Subject: A humanoid that plays soccer

Dear colleagues,

Our university robotics group competes in the teen-size humanoid league and studies how two-legged machines walk. We need a soccer-playing robot on two legs, with arms for balance and a head that finds the ball. We will build four a year ourselves.

It must stand between 1.0 and 1.4 m tall and weigh no more than 25 kg, so that two students can lift it. Each foot must fit within 220 x 170 mm. It should walk at 0.4 m/s, turn, step sideways and kick. The thigh should swing at least 80 degrees forward and the knee bend at least 100. The league allows no sense that a person lacks, so no range finders.

For our research we need to read the torque at hip swing, knee and ankle to within 10% of each joint's rating.

It plays indoors on carpet and will fall in every match, forwards and backwards. A helper behind it must be able to cut all drives with one push. The computer must keep running, and the robot must sink rather than drop. Between runs it hangs in our training gantry, by lifting points that stay free.

One charge must last half an hour. We own chargers for lithium-polymer packs of eight cells (29.6 V) and three cells (11.1 V), so please use those.

Parts and outside work should stay under 35,000 euros a robot; our own hours are free. We have a university workshop with welding, lathes, composites, mills and grinding. Nearby firms do casting, sheet metal, gear cutting, moulding, spark erosion, printing, coating and circuit boards.

Kind regards,
Head of the humanoid team

The designer's answer:

**What the legs must carry**

I design for 19 kg, which is 186 N.

- Knee: standing on one leg with the knee bent by b takes 186 N x 0.26 m x sin(b/2). At a walking bend of 25 degrees that is 10.5 Nm.
- Hip roll: on one leg, the trunk and the lifted leg (about 15 kg) hang some 100 mm inside the joint: 15 x 9.81 x 0.1 = 15 Nm.
- Ankle pitch: full weight on the front of one foot, 123 mm ahead of the ankle, takes 23 Nm.
- Landing: three times the weight on one foot, 560 N.

**Sixteen axes, one type of leg motor**

1. Each leg has six driven axes: three at the hip, one at the knee, two at the ankle. With fewer it could not turn, sidestep and keep its sole flat. Each shoulder has one axis and the neck two. The elbows are clamped by hand, since the arms only balance.

2. All twelve leg axes use the same brushed 60 W, 24 V motor on catalogue planetary gearheads. A special reducer for each joint would be shorter, but the cost aim rules it out. The 29.6 V pack feeds their amplifiers without a converter.

**Knees and hips that give, and tell their load**

3. A 32 mm gearhead bears 8 Nm, and 12 briefly, so set directly in the knee it would be overloaded at an ordinary walking bend. Instead, a drum of 15.2 mm radius pulls two opposed steel ropes round a pulley of 33.5 mm. The motor gives 0.085 x 111 x 0.7 = 6.6 Nm, or 434 N of rope pull, and 14.1 Nm at the joint after 3% loss. The peak is 20.7 Nm. Hip pitch has the same drive.

4. Each rope runs through a 93 N/mm compression spring. A rigid rope would pass every landing into the gear teeth and tell nothing of the load. The pair gives 2 x 93 x 33.5² = 209 Nm/rad, so the joint yields 5.7 degrees at peak. An encoder of 30,000 counts on the joint resolves 0.012 degrees, or 0.04 Nm. Fitted 3.5 mm short, each spring preloads its rope to 325 N. The slack side falls by 319 N at peak, which leaves only 6 N, so the studs must set more preload. A landing on a knee bent 25 degrees would put 14 Nm on the gearhead, which bears 12. Unless the motor is shown to give way in time, a larger gearhead is needed.

5. Both drives lie in the thigh, end for end. Each is 129 mm long, and the bulkheads leave 136 mm. Because the gearheads are at opposite ends, 32 mm between the axes is enough, with 1 mm between gearhead and motor.

**Light feet, at the price of friction**

6. The two ankle drives of each leg could sit in the shank. Their 0.99 kg, 0.39 m below the hip, would slow the kick as much as 0.55 kg hung at the ankle. I put them in the waist and pull the ankle through Bowden sheaths, with springs in the thigh. The levers are 52 mm for pitch and 35 mm for roll.

7. The sheaths cost torque. Without friction, pitch would have 480 N x 52 mm = 25 Nm. I estimate that 11.5 Nm arrives, and 22 at peak, still to be tested. The robot can therefore hold its weight about 60 mm ahead of one ankle, and briefly 118 mm, which is just short of the front pads; a stronger drive or smoother sheaths must close that gap.

**Stiff hips for turning and leaning**

8. Hip roll needs 15 Nm at once, so it gets a 42 mm gearhead of 320:1 directly on the axis. The motor would give 17 Nm; the gearhead bears 15, and 22.5 briefly.

9. Hip yaw uses 159:1 for 6 Nm. Its shaft runs in two angular contact bearings sunk in an 18 mm pelvis plate. Back to back, their contact lines spread an 11 mm spacing to about 23 mm, so 15 Nm loads each with some 650 N.

10. The hip pitch shaft stands out from its beam on one side only, which leaves the thigh free to swing. With the weight on the foot's outer pads, 99 mm from the beam, it carries 18.4 Nm. In a 12 mm steel shaft that is 108 MPa at the beam's face, and the drive's peak adds 61 MPa of shear. A landing makes the bending some 325 MPa, and about as much at the pulley's pin hole. Heat-treated 42CrMo4 yields near 900, but notches and fatigue at both pin holes aren't worked out yet; they may call for a thicker shaft.

**Feet that feel the floor**

11. Each foot is an open aluminium frame of 196 x 146 mm with a sliding puck and a film force sensor in each corner. A plain plate would be cheaper, but these sensors show where under the foot the weight rests, which helps the robot to balance, and on the ground they check the ankle's reading.

**A trunk that cools, stops and falls**

12. The chest is a box of flat plates and two folded sides. Six amplifiers press on each side, which is their heat sink. Whether that suffices without a fan has still to be worked out.

13. The eight-cell pack feeds the legs and the three-cell pack everything else. A latching button on the back cuts the leg motors and the servos. Relays then short the hip and knee motors, which brake the fall of the body. There are no holding brakes.

14. One wide-angle camera sits in the head, which pans 90 degrees each way. Bus servos of 0.5 Nm, 2 Nm at peak, drive neck and shoulders. A 0.3 kg arm held level needs about 0.4 Nm, so it may also rest there.

15. Printed covers take the knocks. A bumper reaches 132 mm behind the hip axes, while the roll motors end at 111.

**Leads past moving joints**

16. The thigh motors' leads run beside the yaw motors and round the front of the hips into the thighs, with 60 mm to spare in the waist. Ankle sheaths pass hip and knee in free bows.

**Making four a year**

Four sets a year cannot pay for moulds or dies.

- Shanks, feet and most hip pieces: 7075, milled, turned, or laser-cut and bored. Pockets open to a face that a cutter reaches.
- Pelvis, thigh and most chest plates: 6061, laser-cut flat, then milled, bored, drilled or tapped as each needs.
- Chest sides, waist panels and straps: 5052 sheet, folded, then drilled so that holes line up.
- Shafts and ankle crosses: 42CrMo4 steel, turned; all but the yaw shafts are ground where they run in bearings.
- Covers, spring racks and battery tray: laser-sintered PA12, with an open side or holes to let powder out.
- Bought: drives, servos, bearings, encoders, rope fittings, amplifiers, computer, packs, camera.

**Assembly and service**

1. Build the hips on the pelvis.
2. Build each leg with its drives, then hang it on its hip shaft.
3. Add the waist with the ankle and yaw drives, then the chest, still open behind, and the head.
4. Thread and tension the ropes, lay the leads, then close the chest's back.
5. Fit belt, leg covers and arms.

Packs come out through a door in the back. Covers are screwed on, so a broken one is replaced alone; some need another piece off first, such as the chest's back for the chest covers.

**Check against the brief**

- Height 1.0 to 1.4 m: met, 1.24 m as it stands, and 1.28 m with straight legs and the head tipped down.
- Mass under 25 kg: met at the design mass of 19 kg. My sum with all covers comes to 21.4 kg, still inside, but it raises the loads above by an eighth: hip roll to 16.6 Nm, over its rating, and ankle pitch to 26, over its peak. Weigh the first robot.
- Foot within 220 x 170 mm: met, 196 x 146.
- Thigh 80 and knee 100 degrees: met. The knee bends 120. The thigh's drive reaches 96, though I expect its cover to touch the belt at about 91, so the cover must be trimmed.
- 0.4 m/s, turning, sidestepping and kicking: to be tested. Hip pitch and knee reach 216 degrees/s without load.
- Torque within 10%: to be tested at hip and knee, where each degree of gearhead play shifts the reading by 12% of the rating and may call for encoders on the drums; missed at the ankle, where I expect sheath friction to blur it by 30%. The foot sensors stand in on the ground only. Each of the eight ankle ropes therefore needs a force sensor at its ankle end, past the sheaths' friction; the room for it, its error and its extra leads down the shank have still to be worked out. The model below is drawn without these sensors, and it can't be released for building until they are in.
- Falls: to be tested.
- Stop: met for cutting the drives with the computer on; the slow sinking is to be tested.
- Gantry: met, two M5 ring bolts outside the chest covers; at 105 N each their threads see 7 MPa, and plain steel bears 200.
- Human-like senses: met, no range finder.
- Half an hour: met for the computer, 6 Ah at no more than 8 A. To be tested for the legs, whose 98 Wh allow a mean of 195 W.
- Chargers: met, one pack of each kind.
- 35,000 euros: not costed; parts and outside work must be priced before release. One motor type for all leg axes, catalogue gearheads and no tooling serve it.

Weakest point: hip roll has no continuous margin on one leg, so the robot can stand like that only briefly. This stays open until a gearhead that bears at least 17 Nm is found. The controller must also limit combined toe-out, where the roll motors would meet.

design.py (build123d, millimetres) builds the pieces and their assembly, and ends with product, the parts list, where each made piece names the folder of its shop programs. Its other words: bodies: what moves as one, the first standing still; joins: how the copies of a body hold; joints: a tree, each at 0 in the pose drawn; stops: copies that meet at the end of a range; couples: gears, screws, belts and cables; springs: their two ends; cables: drawn only; order: each copy with the way it comes from, and how far; show: about six seconds of the product at work; yearly: how many are made in a year; spec: the ratings, loads, sizes and flows of such a product; drives: what moves each axis; balances: it walks, flies, swims or balances. Part 1 of 5:

FILE: design.py
"""A teen-size soccer humanoid: 16 driven axes, eight of them series-elastic.

The robot faces -y and its left is +x. Limbs are described for the left side; the right side is their mirror image.
"""

import math
from collections import defaultdict
from contextlib import contextmanager
from functools import cache

from build123d import *


# ---------------------------------------------------------------- sizes

# Stock plate
STRIP, DOOR_T, SKIN, PANEL, T6, T8, T10, T16, T19 = 1.21, 1.52, 2.28, 3.04, 6.35, 7.94, 9.53, 15.88, 19.05
LEAD = 0.5  # lead-in chamfer of bores and shaft ends
PRESS = 0.02  # seats of bearings and dowels are so much under size
SLIP = 0.02  # sliding fits: it comes off a made shaft, and onto the hole for a bought pin
WALL, BLEND = 2, 1.5  # covers, and the radius of their creases
CLEAR = {2.5: 2.9, 3: 3.4, 4: 4.5, 5: 5.5, 6: 6.6}  # ISO 273 clearance holes
CBORE = {2.5: 5, 3: 6, 4: 7.5, 5: 9}
PILOT = 2.3  # for 2.9 tapping screws in nylon

# Skeleton
HIP_X, ROLL_Z = 68, 588  # yaw axis from the middle; height of the roll axis
LEG_X, PITCH_DROP = 56, 36  # leg plane from the yaw axis; pitch axis under the roll axis
THIGH, SHANK, ANKLE_Z = 260, 260, 45
SHOULDER_Y, SHOULDER_Z, UPPER_ARM, FOREARM = 2, 992, 208, 194
TILT_Y, TILT_Z = -38, 1121

# Travel from the upright stance; toe out, leg out, thigh forward, knee bent, toe up, arm forward and head down count positive
TRAVEL = {"hip yaw": (-45, 45), "hip roll": (-45, 45), "hip pitch": (-85, 96), "knee": (0, 120), "ankle pitch": (-20, 45), "ankle roll": (-20, 20),
          "shoulder": (-60, 120), "neck pan": (-90, 90), "neck tilt": (-45, 55)}
OVERRUN = 2  # the end stops lie so far beyond; the controller also keeps the sum of both hips' toe-out under 60, and the upward tilt under 33 while the head is turned

# Stance
TOE_OUT, ARM_BACK, ELBOW_BEND = {1: 11, -1: 18}, 7, 24
HIP_BEND, KNEE_BEND, HEAD_TURN, HEAD_NOD = 14, 25, -21, 28

# Leg drives: 60 W motor 30 x 68 with encoder, on a 32 mm or a 42 mm planetary gearhead
MOTOR_D, MOTOR_L, TAIL_D, TAIL_L = 30, 68, 25, 18
GEAR_D, GEAR_L, GEAR_PCD, GEAR_PILOT, GEAR_SHAFT, GEAR_SHAFT_L = 32, 43, 26, 16, 8, 21
GEAR_COLLAR, GEAR_COLLAR_Z, GEAR_KEY_W, GEAR_KEY_TO, GEAR_KEY_TOP, GEAR_KEY_L = 10, 2.5, 3, 5.4, 5.2, 14  # DIN 6885 key 3 x 3 x 14
BIG_D, BIG_L, BIG_PCD, BIG_SHAFT, BIG_SHAFT_L, KEY_W, KEY_TO, KEY_L = 42, 74, 35, 12, 29.5, 4, 7.8, 18  # DIN 6885 key 4 x 4 x 18

# Cable stages
ROPE, PULLEY_R = 1.9, 33.5  # running rope 8 x 19 + 7 x 7, which breaks at 3 kN: 4.3 times its pull or more at the drives' peak
DRUM_R = IDLER_R = 8 * ROPE  # pitch radii; this rope runs on sheaves of 16 diameters
DRUM_Z, DRUM_GROOVE, ROPE_Z, DRUM_SET_Z, DRUM_BORE_Z, DRUM_TOP, DRUM_NECK = 15.5, (18, 27), 22.5, 12, 27.5, 29.5, 30.5  # above the gearhead's face
DRUM_RIM, DRUM_HUB, DRUM_ANCHOR_Y, ROPE_HOLE, STOP_SLEEVE, STOP_SLEEVE_L = 17, (9.5, 8.5), 10, 2.2, 5, 5  # the hub's radius, and where it begins
DRUM_JOURNAL, DRUM_SEAT, DRUM_BEARING_W, STEADY_R, STEADY_SCREW_Y = 15 - SLIP, 24 - PRESS, 5, 16, 12  # 6802
IDLER_RIM, IDLER_W = 16.5, 7
PULLEY_W, PULLEY_RIM, PULLEY_FLANGE, PULLEY_PCD, PULLEY_PILOT, PULLEY_HUB_L, SLEEVE_L, SHIM_T = 9, 1.5, 36, 25, 16, 27.5, 19.5, 0.4
PULLEY_ANCHOR, PULLEY_WINDOW, ANCHOR_R, ANCHOR_SLOT = 22, 50, 8, 2.4  # angles from the pulley's x; the bend on which a rope leaves the groove, and its slot's width
STOP_R, STOP_PIN, STOP_GROOVE = 24.5, 6, (6.4, 6)  # the stop pins' circle and size; their groove's width and depth
SPRING_WIRE, SPRING_D, SPRING_COILS, SPRING_FREE, SPRING_FITTED = 3.5, 17.5, 6, 38.5, 35  # 93 N/mm: 325 N of preload, 640 N at the drive's peak, solid at 975
SEAT_D, SEAT_T, SEAT_SPIGOT, SEAT_BORE, SEAT_PIN = 18, 5, 1.5, 8.5, 3  # the ring on a spring's far end
GUIDE_FLANGE, GUIDE_L, GUIDE_BORE, GUIDE_FLOOR = 2.5, 51.5, 6, 49.5  # lengths from the spring's near end
PLUNGER_L, PLUNGER_TAP, ADJUSTER_L, TAKE_UP = 23, 16, 37, 10
RAIL_BORE, RAIL_WALL, RAIL_MOUTH, RACK_Z, RACK_EAR = SEAT_D + 0.5, 1.1, 108, 63.5, (10, 2.5)  # the channels in which the springs slide: the mouth in degrees; the ears' width and thickness
RAIL_SPANS, RACK_WEBS = {"knee": (94, 216), "hip pitch": (78, 229)}, {"knee": (100, 190), "hip pitch": (84, 190)}  # from the idlers' end of the thigh
SHEATH, FERRULE, FERRULE_L, FERRULE_DEPTH, FERRULE_NOSE = 5, 6, 10, 4, 3.4  # 5 mm Bowden housing with a PTFE liner, and its end caps
AXLE, PIN, DOWEL = 12, 4, 3  # hip and knee shafts, their coiled cross pins, and the dowels that line up plates
CLIP_GROOVE, SHAFT_SLOT, HIP_SPACER_L = (11.5, 1.3), (2, 1.5), 3  # DIN 471
ENCODER_L, ENCODER_HUB_L, ENCODER_EARS = 8, 10, [(16.5, 6.5), (16.5, -6.5)]

# Hip
HOUSING_R, NOSE_R, NOSE_Y, GEAR_FACE_Y, REAR_Y = 24, 23, -57, -49, 22
COLLAR_R, COLLAR_HALF, BOSS_Z, YAW_PCD = 35, 16, 31, 32
HUB_D, HUB_T, HUB_PCD, HUB_DOWEL, HUB_SPIGOT, HUB_SPIGOT_L, HUB_SEAT, HUB_SET_Z = 32, 10, 24, 3, 19, 9, 4.2, 6.2
RING_R, RING_FLOOR, RING_STEPS, RING_FOOT, RING_SCREW_X = 24.5, 12, [(42, 2), (37, T16 - 12)], 16, 12  # the cradle's front: its floor from behind, and the diameter and depth of its recesses
BEAM_X, BEAM_HALF, BEAM_SCREW_X, BEAM_PIN_X = (-16, 28), 10.5, 9, 6
BRACKET_T, BRACKET_IN, BRACKET_FRONT, BRACKET_RAMP = 8, -28, -76, (-25, -12)
CHEEK_X, CHEEK_Y, CHEEK_SCREWS = 17, -36.5, [(22, -8), (22, 8)]
CHEEK_RINGS, CHEEK_POCKET, CHEEK_STEP = [(-1, 40), (-11.5, 28)], (21, 8, 3), (34, 28, 1.5)  # height and diameter of each; outer and inner diameter, and depth
STAY_KNEE, STAY_BACK, LINK_HALF, LINK_BARS, LINK_SCREWS = 580, 36, 50, [(533, 544), (505, 513)], (536, 520)
YAW_SET_Z, YAW_BORE_Z, YAW_THREAD, YAW_TOP, YAW_STOP_Z = 74, 66, (59.5, 66), 86, 34.5  # above the roll axis
YAW_PILOT, YAW_BEARING_W, YAW_STOP_R, YAW_STOP_PIN = 16, 7, 25, 4

# Thigh, from the hip pitch axis; inside the cover
THIGH_IN, THIGH_OUT, MOTOR_GAP, BULKHEAD_Z, BULKHEAD_SCREW_Y, BULKHEAD_END = -19, 48, 32, 62, 15.5, 19.5
THIGH_MID, THIGH_W = (THIGH_IN + THIGH_OUT) / 2, THIGH_OUT - THIGH_IN
ROPE_X = THIGH_IN + LEAD + IDLER_W / 2
IDLER_Z, IDLER_Y, STEADY_Z = BULKHEAD_Z - ROPE_Z + IDLER_R, BULKHEAD_END + LEAD + IDLER_RIM, BULKHEAD_Z - DRUM_NECK
SHEATH_X, SHEATH_Y, TONGUE_END = 10, 28, 36.5
SHEATH_SEATS = [(x, y) for x in (-SHEATH_X, SHEATH_X) for y in (-SHEATH_Y, SHEATH_Y)]
LEAD_HOLE, LEAD_HOLE_Y, WEB_T, WEB_Z = 11, 17, 5, (72, 188)
COVER_SCREW_Z, COVER_SCREW_Y, CAP_SCREW_Y = 46, 17, 28
COVER_IN, COVER_OUT, CAP_Z, CAP_BACK, COVER_BLEND = -41, 64, -196, (-8, -22), 8
COVER_PLAN, COVER_FRONT = [(COVER_IN, 15), (-21, 0), (54, 0), (COVER_OUT, 11)], [(16, -56), (-98, -67), (-300, -55)]  # x, and how far behind the front face; z and y of that face
PLATE, PLATE_DROP, PLATE_SCREWS, PLATE_PILOT = (60, 24, 0.91), 18, [(x, y) for x in (-26.5, 26.5) for y in (-8.5, 8.5)], 1.7  # on the left knee cap
HIP_SHAFT_X, KNEE_SHAFT_X, HIP_PIN_X, KNEE_PIN_X = (-72, 58.5), (-26, 58.5), 19.5, 8
CLIP_X = THIGH_OUT + 6  # against the outer bearing

# The square top of the thigh's frame
FRAME_Y, FRAME_MID, FRAME_HALF, FRAME_BAR = -53.5, BULKHEAD_Z - T8 / 2, 34, 8
FRAME_BEND_R, FRAME_STRAP, FRAME_END, FRAME_PANES = 6, 10, 46, [(THIGH_IN, 10), (17, 39)]

# Shank, ankle and foot
SHANK_HALF, KNEE_R, EAR_R, FORK_HALF, FORK_DEPTH = 20, 17.5, 14, 10.5, 28
HEAD_X, HEAD_OUT, SHANK_HEAD_Z, SHANK_NECK, SHANK_WEB_Y = THIGH_IN + LEAD + PULLEY_W, 18, -54, (-50, -21), -3
SHANK_WALL, SHANK_HOLLOWS, LATTICE_R = 4, [(-144.5, -60), (-226, -153.5)], 2.5
SHANK_WINDOWS = [[(-15, -62), (-15, -110), (15, -62)], [(15, -72), (1, -96), (1, -130), (15, -143)], [(-15, -116), (-15, -143), (-2, -131)],
                 [(-15, -156), (-15, -184), (-2, -156)], [(1.5, -156), (15, -156), (15, -208), (1.5, -180)], [(-15, -182), (-15, -221), (16, -221)]]
PITCH_STOP_Z, PITCH_EYE_Y, PEG_AT, PEG_D, PEG_HALF = -149, 31, (6, -218), 10, 40.5
PITCH_EYE_LEAN, PEG_LEAN = 8, 7  # the sheaths point at the levers
STOP_SCREW_Y, STOP_SPINE, STOP_LET_IN, STOP_PLAY = 5.5, 5, 2, 0.3
LEVER, ROLL_LEVER, LUG_Y, LUG_SCREW_X, CROSS_D, CROSS_NECK, CROSS_FLAT, JOURNAL = 52, 35, (-30, 19), 11.5, 20, 13.5, 8.5, 10
COLUMN_D, COLUMN_TOP, LUG_CROWN, CROWN_R = 10, 2, (7.7, 8.5), 4  # from the roll axis
LUG_BORE, LUG_BUSH_L, LUG_FLANGE, LUG_CHAMFER, LUG_PLAY = 12, 7, (18, 1), 1, 0.05  # plain bearings ISO 3547 10 x 12; the chamfer clears the flange's root
FIN_X, FIN_HALF, FIN_Z, FIN_FLOOR = (22, 30, ROLL_LEVER + 6.5), 6, 40, 38
BALL, BALL_THROAT, THROAT_FLARE = 6.35, 5.6, 1.9  # the roll ropes swing freely in the flared throats
FORK_W, FORK_JAW, FORK_THROAT, FORK_L, FORK_PIN, LEVER_END, LEVER_FLAT = 8, 4, 8, 16, 4, 5, 12  # clevis DIN 71752 G 4 x 8; the levers are flat from so far inside its pin
ANKLE_SEAT, KIT_D, KIT_L, KIT_GROOVE, BUFFER_SCREWS = 22 - PRESS, 21.9, 4.5, 3.4, [(0, -4.5), (0, 4.5)]  # F6900, and the ankle's encoders
FOOT_X, FOOT_Y, RIM, TOE_RIM, GUSSET, STRUT, STRUT_GROOVE = (-63, 83), (-135, 61), 4, 7, 38, 11, 5.6
SOLE_Z, BELLY_Z, GROOVE_Z, GUSSET_Z, FOOT_TOP, PROW_Z, RAMP_Y = 4, 10, 14, 18.5, 20, 31, (-106, -48, -40.5)
PUCKS = [(x, y) for x in (FOOT_X[0] + 12, FOOT_X[1] - 12) for y in (FOOT_Y[0] + 12, FOOT_Y[1] - 12)]
TOE_ROUND, ARCH, ARCH_ENDS, HEEL_NOTCH, HEEL_NOTCH_Z = 4, 1.5, (28, 40), (52, 63), 16.5  # the rim is arched between its corners: how high, and how far from them in x and y
GUSSET_SCREWS = [(x + math.copysign(3, x), y + 11) for x, y in PUCKS if y < 0]
PAD_T, PAD_D, PUCK_D, PUCK_STEM, PUCK_BORE, PUCK_TOP, BUSH_L = 2, 12, 24, 11, 14.1, 15.8, 11.3
PUCK_PLAY, PUCK_NECK = 0.2, 6.6  # the anodised stem stays free in its pressed bush, and its neck clear of the screw's tip
SENSOR_D, SENSOR_T, KEEPER_Z, TAIL_GROOVE_Z = 14, 0.2, 10, 7
FOOT_BOARD, FOOT_BOARD_Y, FOOT_BOARD_Z, FOOT_BOARD_HOLES = (38, 44), -5.5, 8.5, [(-14.5, 0), (14.5, 0)]
FOOT_PLUGS, FOOT_USB = [(x, y) for x in (-13, 13) for y in (-17, 17)], (0, -17)

# Pelvis and waist
DEPTH = 64  # half the depth of waist and chest
INSIDE = DEPTH - PANEL
PELVIS_Z, PELVIS_T, PELVIS_POCKET = 628.5, 18, (5, 48, 10)  # from x, to x and y, deep
PELVIS_TOP = PELVIS_Z + PELVIS_T
DECK_TOP = PELVIS_TOP + DRUM_NECK
DECK_Z = DECK_TOP - T8
ANKLE_DRIVE_X, ANKLE_DRIVE_Y = 32, 34
BLOCK_X, BLOCK_L, BLOCK_SCREW = 56, 40, 5
BRACE_FOOT_Y, BRACE_HEAD_Z = -22, 776  # its two screws
WAIST_HALF, WAIST_TOP, WAIST_FLANGE, FLANGE_Z, PANEL_SCREW_X = 54, 768, 22, 679, 38
BAR_Z, BAR_DEPTH, BAR_SIDE_SCREW, BAR_FACE_SCREW = (760, 783), 9.5, (55.5, 764), (43, 777)
STRAP_Z, STRAP_W, STRAP_SCREW_Y = 730, 8, 53
STRAP_PATH = [(WAIST_HALF, -58), (WAIST_HALF, -46), (88, -16), (88, 16), (WAIST_HALF, 46), (WAIST_HALF, 58)]
ENCODER_BOARD, ENCODER_BOARD_Y, ENCODER_BOARD_Z = (29, 100, 2), -43.4, 719
ENCODER_BOARD_HOLES = [(x, y) for x in (-9, 9) for y in (-46, 46)]
ENCODER_PLUGS, ENCODER_HEADER = [(x, y) for x in (-7, 7) for y in (-36, -29, -22, -15)], (0, 19)
BELT_Z, BELT_WALL, BELT_SCREWS = (617, 671), 3, [(94, -9), (94, 9)]
BELT_LOW = [(73, -101), (100, -83), (107, -26), (111, 96)]
BUMPER, BUMPER_HALF, BUMPER_RIB_X = [(90, 655), (124, 650), (132, 640), (132, 622), (127, 617), (90, 617)], 45, 25  # y and z
BELT_BACK_SCREWS = [(x, y) for x in (-106, 106) for y in (12, 42)]
BELT_HIGH = [(71, -81), (99, -62), (104, -12), (112, 92)]
GUARD_HALF, GUARD_SCREWS, GUARD_TIP_Y, STAY_SCREWS = 28, [(-15, 28), (15, 28)], -66, [(0, -19), (0, 19)]

# Chest
CHEST_Z, CHEST_TOP, CHEST_LOW, CHEST_HALF, FLARE = 768.5, 1026, 60, 150, 26
ARMPIT_Z = CHEST_Z + (CHEST_HALF - CHEST_LOW) / math.tan(math.radians(FLARE))
SHOULDER_X, ROOF_Z = CHEST_HALF - T6, CHEST_TOP - T6
EDGE_SCREW = 2.6  # from the inner face of the plate that is tapped in its edge
SIDE_L, SIDE_FLANGE, SIDE_SCREWS, SIDE_SCREW_Z = 204, 15, (28, 105, 182), 9.5
ROOF_SCREWS, SHOULDER_SCREWS, EYE, ROOF_POCKET, ROOF_SKIN = (40, 110), (SHOULDER_Z - 23, SHOULDER_Z + 23), (137, SHOULDER_Y), (23, 79), 2
CHEST_COVER_SCREWS, BREAST_SCREWS = [(63, 852), (95, 985)], [(-10, -45), (10, -45)]
AMP, AMP_PITCH, CARRIER, CARRIER_S, CARRIER_POST = (46.5, 55, 15), 53.5, (154, 112), 122, 18
GAP_PAD = (40, 48, 1)
CARRIER_HOLES = [(x * AMP_PITCH / 2, y) for x in (-1, 1) for y in (-48, 0, 48)]
AMP_PLACES = [(x * AMP_PITCH, y) for x in (-1, 0, 1) for y in (-28, 28)]
AMP_PINS_X, CARRIER_SUPPLY, CARRIER_COMMAND, CARRIER_RETURN, PLUG_H = 19, (AMP_PITCH / 2, 24), (56, 0), (6, 0), 8
CARRIER_PLUGS = [(x, y / 2) for x, y in AMP_PLACES]
COMPUTER, COMPUTER_EDGE, COMPUTER_Z, COMPUTER_POST = (165, 115), 5.08, 946, 10  # EPIC
COMPUTER_HOLES = [(x * (COMPUTER[0] / 2 - COMPUTER_EDGE), y * (COMPUTER[1] / 2 - COMPUTER_EDGE)) for x in (-1, 1) for y in (-1, 1)]
CARD_GAP, CARD_DROP, CARD_HOLES = 15.24, 12, [(x, y) for x in (-43, 43) for y in (-40, 40)]  # PC/104, 96 x 90
CARD_PITCH = CARD_GAP + 1.6
TRAY_Z, TRAY_HALF, TRAY_H, TRAY_SCREWS = 826, 49, 152, [(x, z) for x in (-56, 56) for z in (850, 948)]
MOTOR_PACK, LOGIC_PACK, DOOR_SCREWS = (66, 44, 137), (27, 44, 150), [*[(x, z) for x in (-30, 30) for z in (818, 987)], (-56, 903), (56, 903)]
PACK_PLAY, HEADROOM, PULL_T, PULL_Y = 0.8, 2, 0.4, (-25, -5)  # beside and above each pack; its pull strap, below its middle
IMU_AT, MONITOR_AT, RELAY_AT, STOP_AT, SWITCH_AT, START_AT, FUSE_AT, BREAKER_AT = (84, 987), (-91, 987), (-76, 917), (73, 930), (-100, 944), (100, 944), (72, 892), (-68, 880)  # the switches stand 14 mm over the carriers, whose parts there are 11 high
IMU_HOLES, MONITOR, MONITOR_HOLES, MONITOR_POST = [(-24, -24), (24, 24)], (74, 58), [(x, y) for x in (-16, 32) for y in (-24, 24)], 8
MONITOR_PLUGS = {"pack": (-1, -22), "out": (17, -22), "sense": (-28, -22), "start": (-14, -9), "coil": (-14, 1), "stop": (-14, 11), "bus": (30, 11), **{k: (-5.5 + 9 * k, 21) for k in range(4)}}
DISPLAY_LEAD, NECK_LEAD, HEAD_LEAD, LINER_T, LINER_FITTED = (90, 940), (-32, 32), (9, 19), 4, 2.8

# Servos, arms and head
SERVO_L, SERVO_W, SERVO_H, SERVO_NOSE, HORN_D, HORN_H, HORN_PCD = 50.6, 35.6, 35.5, 12, 26, 4, 20
SERVO_FACE_HOLES = [(x, y) for x in (19, 34) for y in (-14, 14)]
SERVO_SIDE_HOLES, SERVO_BACK_HOLES = [(x, z) for x in (-4, 9) for z in (-26, -8)], [(0, -8), (27, -8)]
ARM_X, ARM_COVER_SCREWS, ARM_HALF, EYE_W, EYE_REACH, ROD_D, ROD_TAP = 168, (25, 100), 13, 7, 26, 10, 18
ARM_BEND_AT, ARM_SPLAY, ARM_BEND_R = 30, 7, 16  # the arms hang outward, clear of the thighs
POST_HALF, POST_FOOT, POST_RECESS, POST_Z = 6, 5, 2, ROOF_Z + HORN_H
EAR_X, EAR_D, SERVO_SWEEP = 2.5, 28, 42  # the post's ear, and the room in which the tilt servo swings
HEAD_PLATE_Z = SERVO_W / 2
HEAD_PLATE_TOP, HEAD_PLATE_HALF, HEAD_PLATE_Y = HEAD_PLATE_Z + PANEL, 41, (-38, 29)
JAW_HALF, JAW_FRONT, JAW_BLEND = 39.5, -27, 4
LENS_AT, LENS_TILT, LENS_D, GLASS_D, RING_SEAT, RING_W = (0, -51, 26), 17, 39, 30, 36, 2.5  # the camera looks up from the head plate
CAMERA_HALF, CAMERA_L, CAMERA_SCREWS, MOUNT_T, MOUNT_SCREWS = 14, 32, [(-8, 9), (8, 9)], 4.5, [(0, -6), (0, 2)]
SHELL_Z, SHELL_GAP, SHELL_SCREWS = 25, 3, {1: [(30, -21), (30, 20)], -1: [(30, -21), (22, 45)]}  # the right one's rear screw stands behind the servo

ORIGIN, X, Y, Z = (0, 0, 0), Vector(1, 0, 0), Vector(0, 1, 0), Vector(0, 0, 1)
UP = (Align.CENTER, Align.CENTER, Align.MIN)
DOWN = (Align.CENTER, Align.CENTER, Align.MAX)
CUT = Mode.SUBTRACT

# ---------------------------------------------------------------- features


def ring_of(diameter, count=4, start=45):
    """Points on a pitch circle."""
    turns = [math.radians(start + k * 360 / count) for k in range(count)]
    return [(diameter / 2 * math.cos(t), diameter / 2 * math.sin(t)) for t in turns]


def both_x(points):
    """An outline from its +x half."""
    return [*points, *[(-p[0], *p[1:]) for p in reversed(points)]]


def both_y(points):
    """An outline from its +y half."""
    return [*points, *[(p[0], -p[1], *p[2:]) for p in reversed(points)]]


def outline(points, r=0):
    """A flat polygon with corners of radius r, or of a corner's own third number."""
    turn = sum(a[0] * b[1] - b[0] * a[1] for a, b in zip(points, [*points[1:], points[0]]))
    with BuildSketch() as sketch:
        Polygon(*[p[:2] for p in (points if turn > 0 else points[::-1])], align=None)
        for p in points:
            if radius := p[2] if len(p) > 2 else r:
                fillet(sketch.vertices().sort_by_distance((p[0], p[1], 0))[0], radius)
    return sketch.sketch


def pad(points, depth, plane=Plane.XY, r=0, mode=Mode.ADD):
    """Extrudes an outline from a plane."""
    extrude(plane * outline(points, r), amount=depth, dir=plane.z_dir, mode=mode)


def corners(x0, x1, y0, y1):
    return [(x0, y0), (x1, y0), (x1, y1), (x0, y1)]


def block(x0, x1, y0, y1, z0, z1, r=0, mode=Mode.ADD):
    pad(corners(x0, x1, y0, y1), z1 - z0, Plane.XY.offset(z0), r, mode)


def bosses(points, way, d, length):
    """Round bosses that rise from the points along way."""
    with Locations(*[Plane(tuple(p), z_dir=way) for p in points]):
        Cylinder(d / 2, length, align=UP)


def holes(points, way, d, depth, lead=0):
    """Holes sunk at the points into a face that looks along way, with a 90 degree lead-in or countersink."""
    with Locations(*[Plane(tuple(p), z_dir=way) for p in points]):
        Cylinder(d / 2, depth, align=DOWN, mode=CUT)
        if lead:
            Cone(d / 2, d / 2 + lead, lead, align=DOWN, mode=CUT)


def counterbored(points, way, size, depth, seat):
    holes(points, way, CLEAR[size], depth)
    holes(points, way, CBORE[size], seat)


def countersunk(points, way, size, depth):
    """For ISO 10642 heads, which are 2.24 d across."""
    holes(points, way, CLEAR[size], depth, (2.24 * size - CLEAR[size]) / 2)


def keyway(width, to, z0, z1, mode=CUT):
    """Along z, on the +x side of a bore; with Mode.ADD, the key itself."""
    block(0, to, -width / 2, width / 2, z0, z1, mode=mode)


def level(points, z):
    return [(x, y, z) for x, y in points]


def upright(points, y):
    return [(x, y, z) for x, z in points]


def sideways(points, x):
    return [(x, y, z) for y, z in points]


def chamfered(profile):
    """A turned profile (r, z) whose corners with a third number are chamfered by it."""
    out = []
    for before, p, after in zip([profile[-1], *profile], profile, [*profile[1:], profile[0]]):
        if len(p) > 2:
            out += [(p[0] + (q[0] - p[0]) * p[2] / math.dist(p[:2], q[:2]), p[1] + (q[1] - p[1]) * p[2] / math.dist(p[:2], q[:2])) for q in (before, after)]
        else:
            out.append(p)
    return out


def spin(profile, axis="Z"):
    """Revolves a profile (r, place along the axis) about Z or Y."""
    revolve((Plane.XZ if axis == "Z" else Plane.XY) * outline(chamfered(profile)), getattr(Axis, axis))


def faceted(points):
    """The body whose flat facets span the given corners."""
    with BuildPart() as body:
        ConvexPolyhedron(points)
    return body.part


def bounded(facets, size=500):
    """The body within flat facets, each of which passes through three corners."""
    middle = sum((Vector(p) for facet in facets for p in facet), Vector()) / (3 * len(facets))
    with BuildPart() as body:
        Box(size, size, size)
        for a, b, c in (map(Vector, facet) for facet in facets):
            normal = (b - a).cross(c - a)
            split(bisect_by=Plane(a, z_dir=normal), keep=Keep.TOP if normal.dot(middle - a) > 0 else Keep.BOTTOM)
    return body.part


def room_in(body, wall, open_to=()):
    """What a faceted body holds inside its wall; facets that look along one of open_to are left open."""
    with BuildPart() as room:
        with Locations(body.bounding_box().center()):
            Box(*(size + 20 for size in body.bounding_box().size))
        for facet in body.faces():
            normal = facet.normal_at()
            inset = -5 if any(normal.dot(way) > 0.95 for way in open_to) else wall
            split(bisect_by=Plane(facet.center() - normal * inset, z_dir=normal), keep=Keep.BOTTOM)
    return room.part


def blended(body):
    """A faceted body with all its creases rounded."""
    core = room_in(body, BLEND)
    with BuildPart() as soft:
        add(core)
        offset(amount=BLEND)
    return soft.part


def other_hand(part):
    with BuildPart() as piece:
        add(part)
        mirror(about=Plane.YZ, mode=Mode.REPLACE)
    return piece.part


# ---------------------------------------------------------------- hip

NOSE_BORE = HUB_SPIGOT + 1
HOUSING = [(NOSE_BORE / 2, NOSE_Y - 6.7), (12.5, NOSE_Y - 6.7, LEAD), (12.5, NOSE_Y), (13.6, NOSE_Y), (13.6, NOSE_Y + 1), (NOSE_R, NOSE_Y + 1, 0.3),
           (NOSE_R, -COLLAR_HALF), (COLLAR_R, -COLLAR_HALF), (COLLAR_R, COLLAR_HALF), (HOUSING_R, COLLAR_HALF), (HOUSING_R, REAR_Y),
           (22.5, REAR_Y), (22.5, REAR_Y + 6, 0.3), (BIG_D / 2 + 0.05, REAR_Y + 6, 0.3), (BIG_D / 2 + 0.05, GEAR_FACE_Y), (NOSE_BORE / 2, GEAR_FACE_Y)]


def end_stop(axis):
    """Where the joint meets its stop, at the positive end."""
    return TRAVEL[axis][1] + OVERRUN


def roll_stop_face(along):
    """A point of the beam's top face when the hip has rolled to its stop."""
    turn, drop = math.radians(end_stop("hip roll")), PITCH_DROP - BEAM_HALF
    return drop * math.sin(turn) + along * math.cos(turn), along * math.sin(turn) - drop * math.cos(turn)


@cache
def make_roll_housing():
    """Holds the roll drive, carries the cradle on two journals (6805 and 6709) and hangs from the yaw shaft. The collar's two ears stop the cradle's beam."""
    with BuildPart() as piece:
        spin(HOUSING, "Y")
        with BuildSketch(Plane.XZ) as waste:
            Circle(COLLAR_R + 1)
            Circle(HOUSING_R + 0.5, mode=CUT)
            add(outline(both_x([(15.7, -18.7), roll_stop_face(7), roll_stop_face(15), (15.5, BOSS_Z)])), mode=CUT)
        extrude(waste.sketch, amount=COLLAR_HALF, both=True, mode=CUT)
        counterbored(upright(ring_of(BIG_PCD), NOSE_Y + 1), -Y, 4, 7, 4.2)
        holes(level(ring_of(YAW_PCD), BOSS_Z), Z, 4, 9.5)
        holes([(0, 0, BOSS_Z)], Z, YAW_PILOT, 3, LEAD)
    return piece.part


YAW_SEAT_Z, YAW_HOLLOW, YAW_JOURNAL = PELVIS_Z - ROLL_Z, 12, 20 - SLIP  # the inner rings slide on, and the lock nut clamps them
YAW_SHAFT = [(YAW_HOLLOW / 2, BOSS_Z - 2), (YAW_PILOT / 2 - 0.02, BOSS_Z - 2, LEAD), (YAW_PILOT / 2 - 0.02, BOSS_Z), (21, BOSS_Z, LEAD), (21, BOSS_Z + 7, LEAD), (11.5, BOSS_Z + 7), (11.5, YAW_SEAT_Z), (YAW_JOURNAL / 2, YAW_SEAT_Z),
             (YAW_JOURNAL / 2, YAW_THREAD[0] - 2), (9.2, YAW_THREAD[0] - 2), (9.2, YAW_THREAD[0]), (10, YAW_THREAD[0]), (10, YAW_THREAD[1], LEAD), (9, YAW_THREAD[1]),
             (9, 80, LEAD), (7, 80), (7, YAW_TOP, 0.3), (GEAR_SHAFT / 2, YAW_TOP, LEAD), (GEAR_SHAFT / 2, YAW_BORE_Z), (YAW_HOLLOW / 2, YAW_BORE_Z)]


@cache
def make_yaw_shaft():
    """Runs in two 71804 bearings, back to back under an M20 x 1 lock nut; the gearhead's shaft is keyed in its top, and a pin in its flange meets the stops"""
    with BuildPart() as piece:
        spin(YAW_SHAFT)
        keyway(GEAR_KEY_W, GEAR_KEY_TO, YAW_BORE_Z, YAW_TOP)
        counterbored(level(ring_of(YAW_PCD), BOSS_Z + 7), Z, 4, 7, 4.2)
        holes([(9, 0, YAW_SET_Z)], X, 4, 9)
        holes([(-21, 0, YAW_STOP_Z)], -X, YAW_STOP_PIN - PRESS, 11)
    return piece.part


def tube(bore, outside, length, edge=0.3):
    return [(bore / 2, 0, edge), (outside / 2, 0, edge), (outside / 2, length, edge), (bore / 2, length, edge)]


YAW_SPACER_L = PELVIS_T - 2 * YAW_BEARING_W
YAW_SPACER = tube(20.1, 24, YAW_SPACER_L)


@cache
def make_yaw_spacer():
    """Takes the lock nut's force from one inner ring to the other. It is ground to the land between its own two outer rings, within 0.005"""
    with BuildPart() as piece:
        spin(YAW_SPACER)
    return piece.part


BEAM_TOP = BEAM_HALF - PITCH_DROP  # from the roll axis
RING_SCREWS, CHEEK_FEET = both_x([(RING_SCREW_X, NOSE_Y - T16 / 2)]), [(x, CHEEK_Y + y) for x, y in CHEEK_SCREWS]


@cache
def make_cradle_front():
    """A ring that stands on the beam; the roll hub lies in its stepped recess."""
    with BuildPart() as piece:
        with BuildSketch():
            Circle(RING_R)
            add(outline(both_x([(RING_FOOT, 0), (RING_FOOT, BEAM_TOP)])))
        extrude(amount=T16)
        holes([(0, 0, 0)], -Z, 37 - PRESS, 7, LEAD)  # seat of a 6805
        holes([(0, 0, 0)], -Z, 33, 7.7)
        holes([(0, 0, 0)], -Z, HUB_SPIGOT + 0.1, T16)
        for d, depth in RING_STEPS:
            holes([(0, 0, T16)], Z, d, depth)
        holes(level(ring_of(HUB_PCD), RING_FLOOR), Z, 3, RING_FLOOR - 7.7)
        holes(level(ring_of(HUB_PCD, 2, 0), RING_FLOOR), Z, HUB_DOWEL - PRESS, RING_FLOOR - 7.7)
        holes(upright(both_x([(RING_SCREW_X, T16 / 2)]), BEAM_TOP), -Y, 4, 8.5)
    return piece.part


@cache
def make_cradle_rear():
    """A ring round the roll axis with a tail that is screwed to the beam"""
    with BuildPart() as piece:
        with BuildSketch():
            Circle(31)
            add(outline(both_x([(29, -10.5), (15, -PITCH_DROP - BEAM_HALF, 4)])))
        extrude(amount=T8)
        holes([(0, 0, 0)], -Z, 55 - PRESS, 6, LEAD)  # seat of a 6709
        holes([(0, 0, 0)], -Z, 52, T8)
        holes(level(both_x([(BEAM_SCREW_X, -PITCH_DROP)]), T8), Z, CLEAR[5], T8)
    return piece.part


BRACKET_Z = BEAM_HALF - BRACKET_T


@cache
def make_left_cradle_beam():
    """Holds the hip pitch shaft under the roll housing, and reaches forward as a flat, curved bracket; z = 0 is the shaft's axis."""
    (inner, outer), (thin, thick) = BEAM_X, BRACKET_RAMP
    with BuildPart() as piece:
        pad([(inner, REAR_Y), (inner, -24, 12), (BRACKET_IN, -42, 16), (BRACKET_IN, -62, 16), (-13, BRACKET_FRONT, 16), (outer, BRACKET_FRONT, 20), (outer, 12, 4), (18, REAR_Y)], 2 * BEAM_HALF, Plane.XY.offset(-BEAM_HALF))
        pad([(BRACKET_FRONT, -BEAM_HALF), (thick, -BEAM_HALF), (thin, BRACKET_Z), (BRACKET_FRONT, BRACKET_Z)], outer - BRACKET_IN, Plane.YZ.offset(BRACKET_IN), mode=CUT)
        block(-11, 11, -53, -29, BRACKET_Z, BEAM_HALF, 6.5, CUT)
        holes([(outer, 0, 0)], X, AXLE, outer - inner, LEAD)
        holes([(BEAM_PIN_X, 0, BEAM_HALF)], Z, PIN, 2 * BEAM_HALF, 0.3)
        holes(upright(both_x([(BEAM_SCREW_X, 0)]), REAR_Y), Y, 5, 12.5)
        counterbored(level(RING_SCREWS, BRACKET_Z), -Z, 4, BRACKET_T, 4.2)
        counterbored(level(CHEEK_FEET, BRACKET_Z), -Z, 3, BRACKET_T, 3.5)
        holes([(BRACKET_IN + 6, -50, BEAM_HALF)], Z, 4.5, BRACKET_T)  # for the leads' tie
    return piece.part


@cache
def make_right_cradle_beam():
    return other_hand(make_left_cradle_beam())


def crescent(d):
    """What the cheek's lower ring leaves open of a circle in its upper one."""
    (upper, _), (lower, lower_d) = CHEEK_RINGS
    with BuildSketch() as sketch:
        with Locations((upper, 0)):
            Circle(d / 2)
        with Locations((lower, 0)):
            Circle(lower_d / 2, mode=CUT)
        fillet(sketch.vertices().filter_by(lambda corner: abs(corner.Y) > 1), 1.7)
    return sketch.sketch


@cache
def make_hip_cheek():
    """The ringed boss beside the roll housing, which keeps the ankle's sheaths from being caught under it: x is the height, and z runs outward from the roll axis."""
    face, (lower, lower_d), (pocket_d, hub_d, depth) = BEAM_X[1], CHEEK_RINGS[1], CHEEK_POCKET
    with BuildPart() as piece:
        with BuildSketch(Plane.XY.offset(CHEEK_X)) as plan:
            for height, d in CHEEK_RINGS:
                with Locations((height, 0)):
                    Circle(d / 2)
            add(outline(corners(BEAM_TOP, lower, -12, 12)))
            fillet(plan.vertices().filter_by(lambda corner: BEAM_TOP + 1 < corner.X < lower and abs(corner.Y) > 1), 3.5)
        extrude(amount=face - CHEEK_X)
        for d, deep in ((CHEEK_STEP[0], CHEEK_STEP[2]), (CHEEK_STEP[1], face - CHEEK_X)):
            extrude(Plane.XY.offset(face) * crescent(d), amount=deep, dir=-Z, mode=CUT)
        holes([(lower, 0, face)], Z, pocket_d, depth)
        bosses([(lower, 0, face - depth)], Z, hub_d, depth)
        holes([(0, 25, 0)], Y, 2 * NOSE_R + 1, 50)  # the housing turns in this saddle
        holes([(BEAM_TOP, y, z) for z, y in CHEEK_SCREWS], -X, 3, 7)
    return piece.part


ROLL_HUB = [(BIG_SHAFT / 2, -HUB_SPIGOT_L, LEAD), (HUB_SPIGOT / 2, -HUB_SPIGOT_L, LEAD), (HUB_SPIGOT / 2, 0), (HUB_D / 2, 0, 0.3), (HUB_D / 2, HUB_T, 0.3), (BIG_SHAFT / 2, HUB_T, LEAD)]


@cache
def make_roll_hub():
    """Keyed to the roll gearhead's shaft over the key's whole length, and dowelled and screwed to the cradle."""
    with BuildPart() as piece:
        spin(ROLL_HUB)
        keyway(KEY_W, KEY_TO, -HUB_SPIGOT_L, HUB_T)
        counterbored(level(ring_of(HUB_PCD), HUB_T), Z, 3, HUB_T, HUB_SEAT)
        holes(level(ring_of(HUB_PCD, 2, 90), 0), -Z, HUB_DOWEL + SLIP, 6)
        holes([(HUB_D / 2, 0, HUB_SET_Z)], X, 4, HUB_D / 2 - KEY_TO)
    return piece.part


# ---------------------------------------------------------------- thigh


def lattice(start, end, half, count, bar):
    """Triangular windows, point up and point down in turn, along x."""
    step = (end - start) / (count + 1)
    return [[(start + k * step + bar, (-1) ** k * half), (start + (k + 2) * step - bar, (-1) ** k * half), (start + (k + 1) * step, -(-1) ** k * (half - 2 * half * bar / step))] for k in range(count)]


# The groove of a pulley reaches so far each way. One pin in it stops the hip, and two pins that stand apart stop the knee
GROOVE_HALF, KNEE_MID = end_stop("hip pitch"), sum(TRAVEL["knee"]) / 2
STOP_PINS = {"hip pitch": [(STOP_R, 0)], "knee": both_y(ring_of(2 * STOP_R, 1, GROOVE_HALF - end_stop("knee") + KNEE_MID))}
PLATE_DOWELS = [(BULKHEAD_Z - T8 / 2, 5), (THIGH - BULKHEAD_Z + T8 / 2, 3.2), (STEADY_Z - T8 / 2, 3.2)]  # x, and how far each stands out: into both bulkheads, and into the steady


BULKHEAD_SCREWS = both_y([(BULKHEAD_Z - T8 / 2, BULKHEAD_SCREW_Y), (THIGH - BULKHEAD_Z + T8 / 2, BULKHEAD_SCREW_Y)])
STEADY_SCREWS = both_y([(STEADY_Z - T8 / 2, STEADY_SCREW_Y)])
FRAME_TOP, FRAME_FOOT = FRAME_MID - FRAME_HALF, FRAME_MID + FRAME_HALF
FRAME_SCREWS, INNER_WEB_Z, FLUSH = (FRAME_TOP + FRAME_BAR / 2, FRAME_FOOT - FRAME_BAR / 2), (FRAME_FOOT + 6, WEB_Z[1]), 4.2


def side_plate(plan, web, joint):
    """A side of the thigh, with the idlers and the stop pins of one joint: x runs from the idlers' end, and z = 0 is the outer face."""
    with BuildPart() as piece:
        with BuildSketch():
            add(outline(plan))
            with Locations((0, 0), (THIGH, 0)):
                Circle(KNEE_R)
        extrude(amount=T8)
        for window in [*lattice(60, 200, 17, 3, 3), corners(36, 54, -12, 12), corners(208, 228, -10, 10)]:
            pad(window, T8, r=4.5, mode=CUT)
        block(*web, -25, 25, WEB_T, T8, mode=CUT)
        axes = level([(0, 0), (THIGH, 0)], T8)
        holes(axes, Z, 24 - PRESS, 6, LEAD)  # seats of two 6901
        holes(axes, Z, 20.5, T8)
        holes(level(BULKHEAD_SCREWS + STEADY_SCREWS, T8), Z, CLEAR[4], T8)
        holes(level(both_y([(IDLER_Z, IDLER_Y)]), T8), Z, 6, T8)
        holes(level(both_y([(THIGH - COVER_SCREW_Z, COVER_SCREW_Y)]), T8), Z, 3, T8)
        holes(level(ENCODER_EARS, T8), Z, 2.5, T8)
        holes([(x, 0, T8) for x, _ in PLATE_DOWELS], Z, DOWEL - PRESS, T8)
        holes([(THIGH - x, y, T8) for x, y in STOP_PINS[joint]], Z, STOP_PIN - PRESS, T8)
    return piece.part


@cache
def make_thigh_plate():
    """The outer side of both thighs, inside the cover"""
    with BuildPart() as piece:
        add(side_plate(both_y([(0, KNEE_R), (34, 22, 6), (IDLER_Z - 9, 43.5, 6), (IDLER_Z + 8, 43.5, 6), (IDLER_Z + 14, 24, 5), (215, 24, 20), (THIGH, KNEE_R)]), WEB_Z, "hip pitch"))
        holes(level(both_y([(COVER_SCREW_Z, CAP_SCREW_Y)]), T8), Z, 3, T8)
    return piece.part


def inner_plate(hand):
    """The thigh's inner side, whose top is a square frame with two windows. The cradle passes close by, so its screws lie flush."""
    front = [(0, -KNEE_R), (FRAME_TOP, -21, 3), (FRAME_TOP, FRAME_Y), (FRAME_FOOT, FRAME_Y), (FRAME_FOOT, -24, 4), (215, -24, 20), (THIGH, -KNEE_R)]
    rear = [(THIGH, KNEE_R), (215, 24, 20), (IDLER_Z + 8, 24, 4), (IDLER_Z + 8, 44, 2), (IDLER_Z - 8, 44, 2), (IDLER_Z - 8, 23, 4), (0, KNEE_R)]
    with BuildPart() as piece:
        add(side_plate(front + rear, INNER_WEB_Z, "knee"))
        for top, foot in ((FRAME_TOP + FRAME_BAR, IDLER_Z - 5.5), (IDLER_Z + 5.5, FRAME_FOOT - FRAME_BAR)):
            block(top, foot, FRAME_Y + 6, -21.5, 0, T8, 2, CUT)
        holes(level(BULKHEAD_SCREWS + STEADY_SCREWS, 0), -Z, CBORE[4], FLUSH)
        holes([(x, FRAME_Y, T8 / 2) for x in FRAME_SCREWS], -Y, 3, 8)
        if hand < 0:
            mirror(about=Plane.XZ, mode=Mode.REPLACE)
    return piece.part


@cache
def make_left_inner_plate():
    return inner_plate(1)


@cache
def make_right_inner_plate():
    return inner_plate(-1)


FRAME_X, STRAP_END = (THIGH_IN - T8, THIGH_OUT + T8), 5.5 - BULKHEAD_SCREW_Y
FRAME_WINDOWS = [corners(*pane, s * FRAME_BAR / 2, s * (FRAME_HALF - 10)) for pane in FRAME_PANES for s in (1, -1)]


@cache
def make_thigh_front():
    """Closes the frame's top in front, over ropes and leads; a bent strap ties it to the outer plate. z = 0 is its middle."""
    (inner, outer), front = FRAME_X, FRAME_Y - SKIN
    with BuildPart() as piece:
        pad([(FRAME_END, FRAME_Y), (outer, FRAME_Y, FRAME_BEND_R), (outer, STRAP_END), (outer + SKIN, STRAP_END), (outer + SKIN, front, FRAME_BEND_R + SKIN), (FRAME_END, front)], FRAME_STRAP, Plane.XY.offset(-FRAME_STRAP / 2))
        block(inner, FRAME_END, front, FRAME_Y, -FRAME_HALF, FRAME_HALF)
        for window in FRAME_WINDOWS:
            pad(window, SKIN, Plane.XZ.offset(-FRAME_Y), 2, CUT)
        holes([(inner + T8 / 2, front, FRAME_MID - along) for along in FRAME_SCREWS], -Y, CLEAR[3], SKIN)
        holes([(outer + SKIN, -BULKHEAD_SCREW_Y, 0)], X, CLEAR[4], SKIN)
    return piece.part


def gearhead_seat(centres, z, way):
    """Pilot bore and screws for the face of a 32 mm gearhead; the heads are sunk on the side at z."""
    holes(level(centres, z), way, GEAR_PILOT, T8)
    counterbored([(x + u, y + v, z) for x, y in centres for u, v in ring_of(GEAR_PCD)], way, 3, T8, 3.5)

@cache
def make_bulkhead():
    """Carries one thigh drive, passes the other one's tail and stops the ankle's four sheaths. A dowel in each end lines up the two thigh plates"""
    with BuildPart() as piece:
        pad(both_y(both_x([(THIGH_W / 2, BULKHEAD_END), (15, BULKHEAD_END, 3.5), (15, TONGUE_END, 7)])), T8)
        gearhead_seat([(-MOTOR_GAP / 2, 0)], T8, Z)
        holes([(MOTOR_GAP / 2, 0, T8)], Z, TAIL_D + 2, T8)
        sheath_seats(level(SHEATH_SEATS, T8), Z, T8)
        holes(level(both_y([(0, LEAD_HOLE_Y)]), T8), Z, LEAD_HOLE, T8)
        for s in (1, -1):
            holes([(0, s * TONGUE_END, T8 / 2)], Y * s, 3, 8)  # for a spring rack
            holes(sideways(both_x([(BULKHEAD_SCREW_Y, T8 / 2)]), s * THIGH_W / 2), X * s, 4, 12)
            holes([(s * THIGH_W / 2, 0, T8 / 2)], X * s, DOWEL + SLIP, 11, 0.3)
    return piece.part


def sheath_seats(points, way, depth):
    holes(points, way, FERRULE_NOSE + 0.2, depth)
    holes(points, way, FERRULE + 0.1, FERRULE_DEPTH)


def groove(rim, root, start, end):
    return [(rim, start), (root, start), (root, end), (rim, end)]


DRUM_END, DRUM_HOLLOW = DRUM_NECK + DRUM_BEARING_W + LEAD, 11.5
DRUM = [(GEAR_SHAFT / 2, GEAR_COLLAR_Z, LEAD), (7.5, GEAR_COLLAR_Z, 0.3), (7.5, DRUM_HUB[1]), (*DRUM_HUB, 0.3), (DRUM_HUB[0], DRUM_Z), (DRUM_RIM, DRUM_Z, 0.3),
        *groove(DRUM_RIM, DRUM_R - ROPE / 2, *DRUM_GROOVE), (DRUM_RIM, DRUM_TOP, 0.3), (DRUM_JOURNAL / 2, DRUM_TOP), (DRUM_JOURNAL / 2, DRUM_END, LEAD), (DRUM_HOLLOW / 2, DRUM_END), (DRUM_HOLLOW / 2, DRUM_BORE_Z), (GEAR_SHAFT / 2, DRUM_BORE_Z)]
DRUM_ANCHORS = [(DRUM_ANCHOR_Y, DRUM_GROOVE[0] + 1.2), (-DRUM_ANCHOR_Y, DRUM_GROOVE[1] - 1.2)]


@cache
def make_drum():
    """Each rope starts from a stop sleeve in its own pocket, at one end of the groove, and winds toward the middle: one takes the room that the other leaves, 3.2 turns at most, of the 3.6 that fit.
    The hub is keyed, and stops on the collar of the gearhead's shaft; the journal slips into a bearing that takes the ropes' pull"""
    with BuildPart() as piece:
        spin(DRUM)
        keyway(GEAR_KEY_W, GEAR_KEY_TO, GEAR_COLLAR_Z, DRUM_BORE_Z)
        holes([(DRUM_HUB[0], 0, DRUM_SET_Z)], X, 4, DRUM_HUB[0])
        holes(sideways(DRUM_ANCHORS, DRUM_RIM), X, STOP_SLEEVE + 0.2, DRUM_RIM + 2)
        holes(sideways(DRUM_ANCHORS, 0), X, ROPE_HOLE, DRUM_RIM)
    return piece.part


def drum_seats(points, way, depth):
    holes(points, way, DRUM_SEAT, DRUM_BEARING_W, LEAD)
    holes(points, way, 21, depth)


@cache
def make_drum_steady():
    """Reaches in from the thigh plate and holds the drum's outer bearing"""
    reach = THIGH_W / 2 - MOTOR_GAP / 2
    with BuildPart() as piece:
        with BuildSketch():
            Circle(STEADY_R)
            add(outline(corners(-reach, 0, -STEADY_R, STEADY_R)))
        extrude(amount=T8)
        drum_seats([(0, 0, 0)], -Z, T8)
        holes(sideways(both_x([(STEADY_SCREW_Y, T8 / 2)]), -reach), -X, 4, 8.5)
        holes([(-reach, 0, T8 / 2)], -X, DOWEL + SLIP, 4, 0.3)
    return piece.part


PULLEY_BORE = AXLE + 0.1
PULLEY = [(PULLEY_BORE / 2, -2, 0.3), (PULLEY_PILOT / 2 - 0.01, -2, 0.3), (PULLEY_PILOT / 2 - 0.01, 0), (PULLEY_FLANGE, 0, 0.3), *groove(PULLEY_FLANGE, PULLEY_R - ROPE / 2, PULLEY_RIM, PULLEY_W - PULLEY_RIM),
          (PULLEY_FLANGE, PULLEY_W, 0.3), (7.7, PULLEY_W), (7.7, PULLEY_W + LEAD), (PULLEY_BORE / 2, PULLEY_W + LEAD)]
PULLEY_WINDOWS = both_y(ring_of(2 * STOP_R, 1, PULLEY_WINDOW))
ANCHOR_PATH = Pos(ring_of(2 * (PULLEY_R - ROPE / 2 - ANCHOR_R), 1, PULLEY_ANCHOR)[0]) * Edge.make_circle(ANCHOR_R + ANCHOR_SLOT / 2, start_angle=PULLEY_ANCHOR, end_angle=PULLEY_ANCHOR + 90)


@cache
def make_pulley():
    """Each rope passes the other and leaves the groove on its tangent, by a curved slot in one face, for its stop sleeve in a window. It keeps about 9 degrees of wrap or more at the stops, whose pins run in the face's groove"""
    width, depth = STOP_GROOVE
    half = GROOVE_HALF - math.degrees((width - STOP_PIN) / 2 / STOP_R)
    with BuildPart() as piece:
        spin(PULLEY)
        counterbored(level(ring_of(PULLEY_PCD), PULLEY_W), Z, 4, PULLEY_W, 4.4)
        holes(level(PULLEY_WINDOWS, PULLEY_W), Z, 11, PULLEY_W)
        with BuildSketch(Plane.XY.offset(PULLEY_W)):
            SlotArc(Edge.make_circle(STOP_R, start_angle=180 - half, end_angle=180 + half), width)
        extrude(amount=-depth, mode=CUT)
        for face in (Plane((0, 0, PULLEY_W), X, Z), Plane(ORIGIN, X, -Z)):
            with BuildSketch(face):
                SlotArc(ANCHOR_PATH, ANCHOR_SLOT)
            extrude(amount=-PULLEY_W / 2, mode=CUT)
    return piece.part


PULLEY_HUB = [(AXLE / 2, -PULLEY_HUB_L, LEAD), (10, -PULLEY_HUB_L, LEAD), (10, -9), (KNEE_R, -9, LEAD), (KNEE_R, 0, LEAD), (PULLEY_PILOT / 2, 0, 0.3), (PULLEY_PILOT / 2, -2.5), (AXLE / 2, -2.5, LEAD)]


@cache
def make_pulley_hub():
    """Pins the hip's pulley to its shaft"""
    with BuildPart() as piece:
        spin(PULLEY_HUB)
        holes(level(ring_of(PULLEY_PCD), 0), Z, 4, 9)
        holes([(0, 10, HIP_PIN_X - (2 * THIGH_MID - HEAD_X))], Y, PIN, 20, LEAD)
    return piece.part


SLEEVE = tube(AXLE + 0.1, 16, SLEEVE_L)


@cache
def make_sleeve():
    with BuildPart() as piece:
        spin(SLEEVE)
    return piece.part


HIP_SPACER = tube(AXLE + 0.1, 15.5, HIP_SPACER_L)


@cache
def make_hip_spacer():
    """Stops the thigh's inner bearing against the cradle's beam"""
    with BuildPart() as piece:
        spin(HIP_SPACER)
    return piece.part


CLIP_SPAN, AXLE_R = (CLIP_X + 1 - CLIP_GROOVE[1], CLIP_X + 1), (AXLE - SLIP) / 2


def axle(span):
    return [(0, span[0]), (AXLE_R, span[0], LEAD), *groove(AXLE_R, CLIP_GROOVE[0] / 2, *CLIP_SPAN), (AXLE_R, span[1], LEAD), (0, span[1])]


def pinned_axle(span, pins):
    """It goes in as far as its circlip, and is turned by the slot in its end, which lies in line with the pin holes"""
    width, depth = SHAFT_SLOT
    with BuildPart() as piece:
        spin(axle(span))
        holes([(0, AXLE / 2, at) for at in pins], Y, PIN, AXLE)
        block(-width / 2, width / 2, -AXLE, AXLE, span[1] - depth, span[1], mode=CUT)
    return piece.part


@cache
def make_hip_shaft():
    return pinned_axle(HIP_SHAFT_X, (BEAM_PIN_X - LEG_X, HIP_PIN_X))


@cache
def make_knee_shaft():
    return pinned_axle(KNEE_SHAFT_X, (KNEE_PIN_X,))


@cache
def make_series_spring():
    """A compression spring with ground ends that the ropes pull together, so it has no hooks, and goes solid under an overload. 745 MPa of shear at the drive's peak"""
    with BuildPart() as piece:
        Cylinder(SPRING_D / 2, SPRING_FITTED, align=UP)
        Cylinder(SPRING_D / 2 - SPRING_WIRE, SPRING_FITTED, align=UP, mode=CUT)
    return piece.part


SPIGOT_R, GUIDE_R, PLUNGER_R = SPRING_D / 2 - SPRING_WIRE - 0.1, SEAT_BORE / 2 - 0.05, GUIDE_BORE / 2 - 0.05
SPRING_GUIDE = [(GUIDE_BORE / 2, -GUIDE_FLANGE, 0.3), (SEAT_D / 2, -GUIDE_FLANGE, 0.3), (SEAT_D / 2, 0), (SPIGOT_R, 0), (SPIGOT_R, SEAT_SPIGOT, 0.3), (GUIDE_R, SEAT_SPIGOT), (GUIDE_R, GUIDE_L, 1),
                (ROPE_HOLE / 2, GUIDE_L, 0.3), (ROPE_HOLE / 2, GUIDE_FLOOR), (GUIDE_BORE / 2, GUIDE_FLOOR)]
GUIDE_SLOT = ((SPRING_COILS + 2) * SPRING_WIRE + SEAT_T / 2, SPRING_FREE + SEAT_T / 2)  # where the pin lies when the spring is solid, and when it is free


@cache
def make_spring_guide():
    """The joint's rope ends in a stop sleeve on its floor, and so pulls its flange against the spring's near end. Both ropes stay straight"""
    with BuildPart() as piece:
        spin(SPRING_GUIDE)
        with BuildSketch(Plane.YZ):
            SlotCenterPoint((0, sum(GUIDE_SLOT) / 2), (0, GUIDE_SLOT[1]), SEAT_PIN + 0.2)
        extrude(amount=SEAT_BORE, both=True, mode=CUT)
    return piece.part


PLUNGER = [(0, SEAT_PIN - PLUNGER_L), (PLUNGER_R, SEAT_PIN - PLUNGER_L, 0.3), (PLUNGER_R, SEAT_PIN, 0.3), (0, SEAT_PIN)]


@cache
def make_spring_plunger():
    """Slides in the guide. The motor's rope is screwed into it by its stud, which sets the preload; z = 0 is its pin"""
    with BuildPart() as piece:
        spin(PLUNGER)
        holes([(0, 0, SEAT_PIN - PLUNGER_L)], -Z, 4, PLUNGER_TAP)
        holes([(PLUNGER_R, 0, 0)], X, SEAT_PIN - PRESS, 2 * PLUNGER_R)
    return piece.part


SPRING_SEAT = [(SEAT_BORE / 2, -SEAT_SPIGOT), (SPIGOT_R, -SEAT_SPIGOT, 0.3), (SPIGOT_R, 0), (SEAT_D / 2, 0), (SEAT_D / 2, SEAT_T, 0.3), (SEAT_BORE / 2, SEAT_T, 0.3)]


@cache
def make_spring_seat():
    """Slides on the guide, which keeps it square; the plunger pulls it against the spring's far end by a pin through the guide's slots"""
    with BuildPart() as piece:
        spin(SPRING_SEAT)
        holes([(SEAT_D / 2, 0, SEAT_T / 2)], X, SEAT_PIN + SLIP, SEAT_D)
    return piece.part


def long_run(s):
    """Where a hip or knee rope leaves its idler and meets its pulley; s is -1 in front and 1 behind."""
    lean = math.atan2(IDLER_Y, THIGH - IDLER_Z) - math.asin((PULLEY_R - IDLER_R) / math.hypot(IDLER_Y, THIGH - IDLER_Z))
    return [(ROPE_X, s * (y + r * math.cos(lean)), -z - r * math.sin(lean)) for y, z, r in ((IDLER_Y, IDLER_Z, IDLER_R), (0, THIGH, PULLEY_R))]


def on_run(joint, along):
    """A point of the joint's front rope, so far from its idlers' end of the thigh."""
    (x, y0, z0), (_, y1, z1) = long_run(-1)
    y = y0 + (y1 - y0) * (along + z0) / (z0 - z1)
    return Vector(x, y, -along) if joint == "knee" else Vector(2 * THIGH_MID - x, y, along - THIGH)


RACK_SCREWS = [(THIGH_MID, z) for z in (T8 / 2 - BULKHEAD_Z, BULKHEAD_Z - T8 / 2 - THIGH)]


@cache
def make_spring_rack_a():
    """Four open channels, in which the springs slide with their ropes: before the left thigh, and behind the right one"""
    rails = [[Vector(THIGH_MID + x, -SHEATH_Y, z) for z in (-RACK_Z, RACK_Z - THIGH)] for x in (-SHEATH_X, SHEATH_X)]
    rails += [sorted((on_run(joint, along) for along in span), key=lambda end: -end.Z) for joint, span in RAIL_SPANS.items()]
    (width, thickness), reach = RACK_EAR, RAIL_BORE / 2 + RAIL_WALL
    with BuildPart() as piece:
        for top, foot in rails:
            with BuildSketch(Plane(top, X, foot - top)):
                Circle(reach)
                add(outline([(0, 0), *both_x([((reach + 1) * math.tan(math.radians(RAIL_MOUTH / 2)), reach + 1)])]), mode=CUT)
            extrude(amount=(foot - top).length)
        for joint, span in RACK_WEBS.items():
            (x, y0, z0), (_, y1, z1) = (on_run(joint, along) for along in span)
            between = (x + THIGH_MID + math.copysign(SHEATH_X, x)) / 2
            pad([(-SHEATH_Y, z0), (y0, z0), (y1, z1), (-SHEATH_Y, z1)], 1.6, Plane.YZ.offset(between - 0.8))
        block(THIGH_MID - 1.5, THIGH_MID + 1.5, -SHEATH_Y - 5, 5 - SHEATH_Y, RACK_Z - THIGH, -RACK_Z)
        for (x, z), (root, down) in zip(RACK_SCREWS, ((-RACK_Z, -1), (RACK_Z - THIGH, 1))):
            block(x - width / 2, x + width / 2, -TONGUE_END - thickness, -TONGUE_END, *sorted((z - 4 * down, root)))
            block(x - width / 2, x + width / 2, -TONGUE_END - thickness, -SHEATH_Y, *sorted((root, root + 8 * down)))
        for top, foot in rails:
            holes([top], top - foot, RAIL_BORE, (foot - top).length)
        holes(upright(RACK_SCREWS, -TONGUE_END), Y, CLEAR[3], thickness)
    return piece.part


@cache
def make_spring_rack_b():
    """Behind the left thigh, and before the right one"""
    with BuildPart() as piece:
        add(make_spring_rack_a())
        mirror(about=Plane.XZ, mode=Mode.REPLACE)
    return piece.part
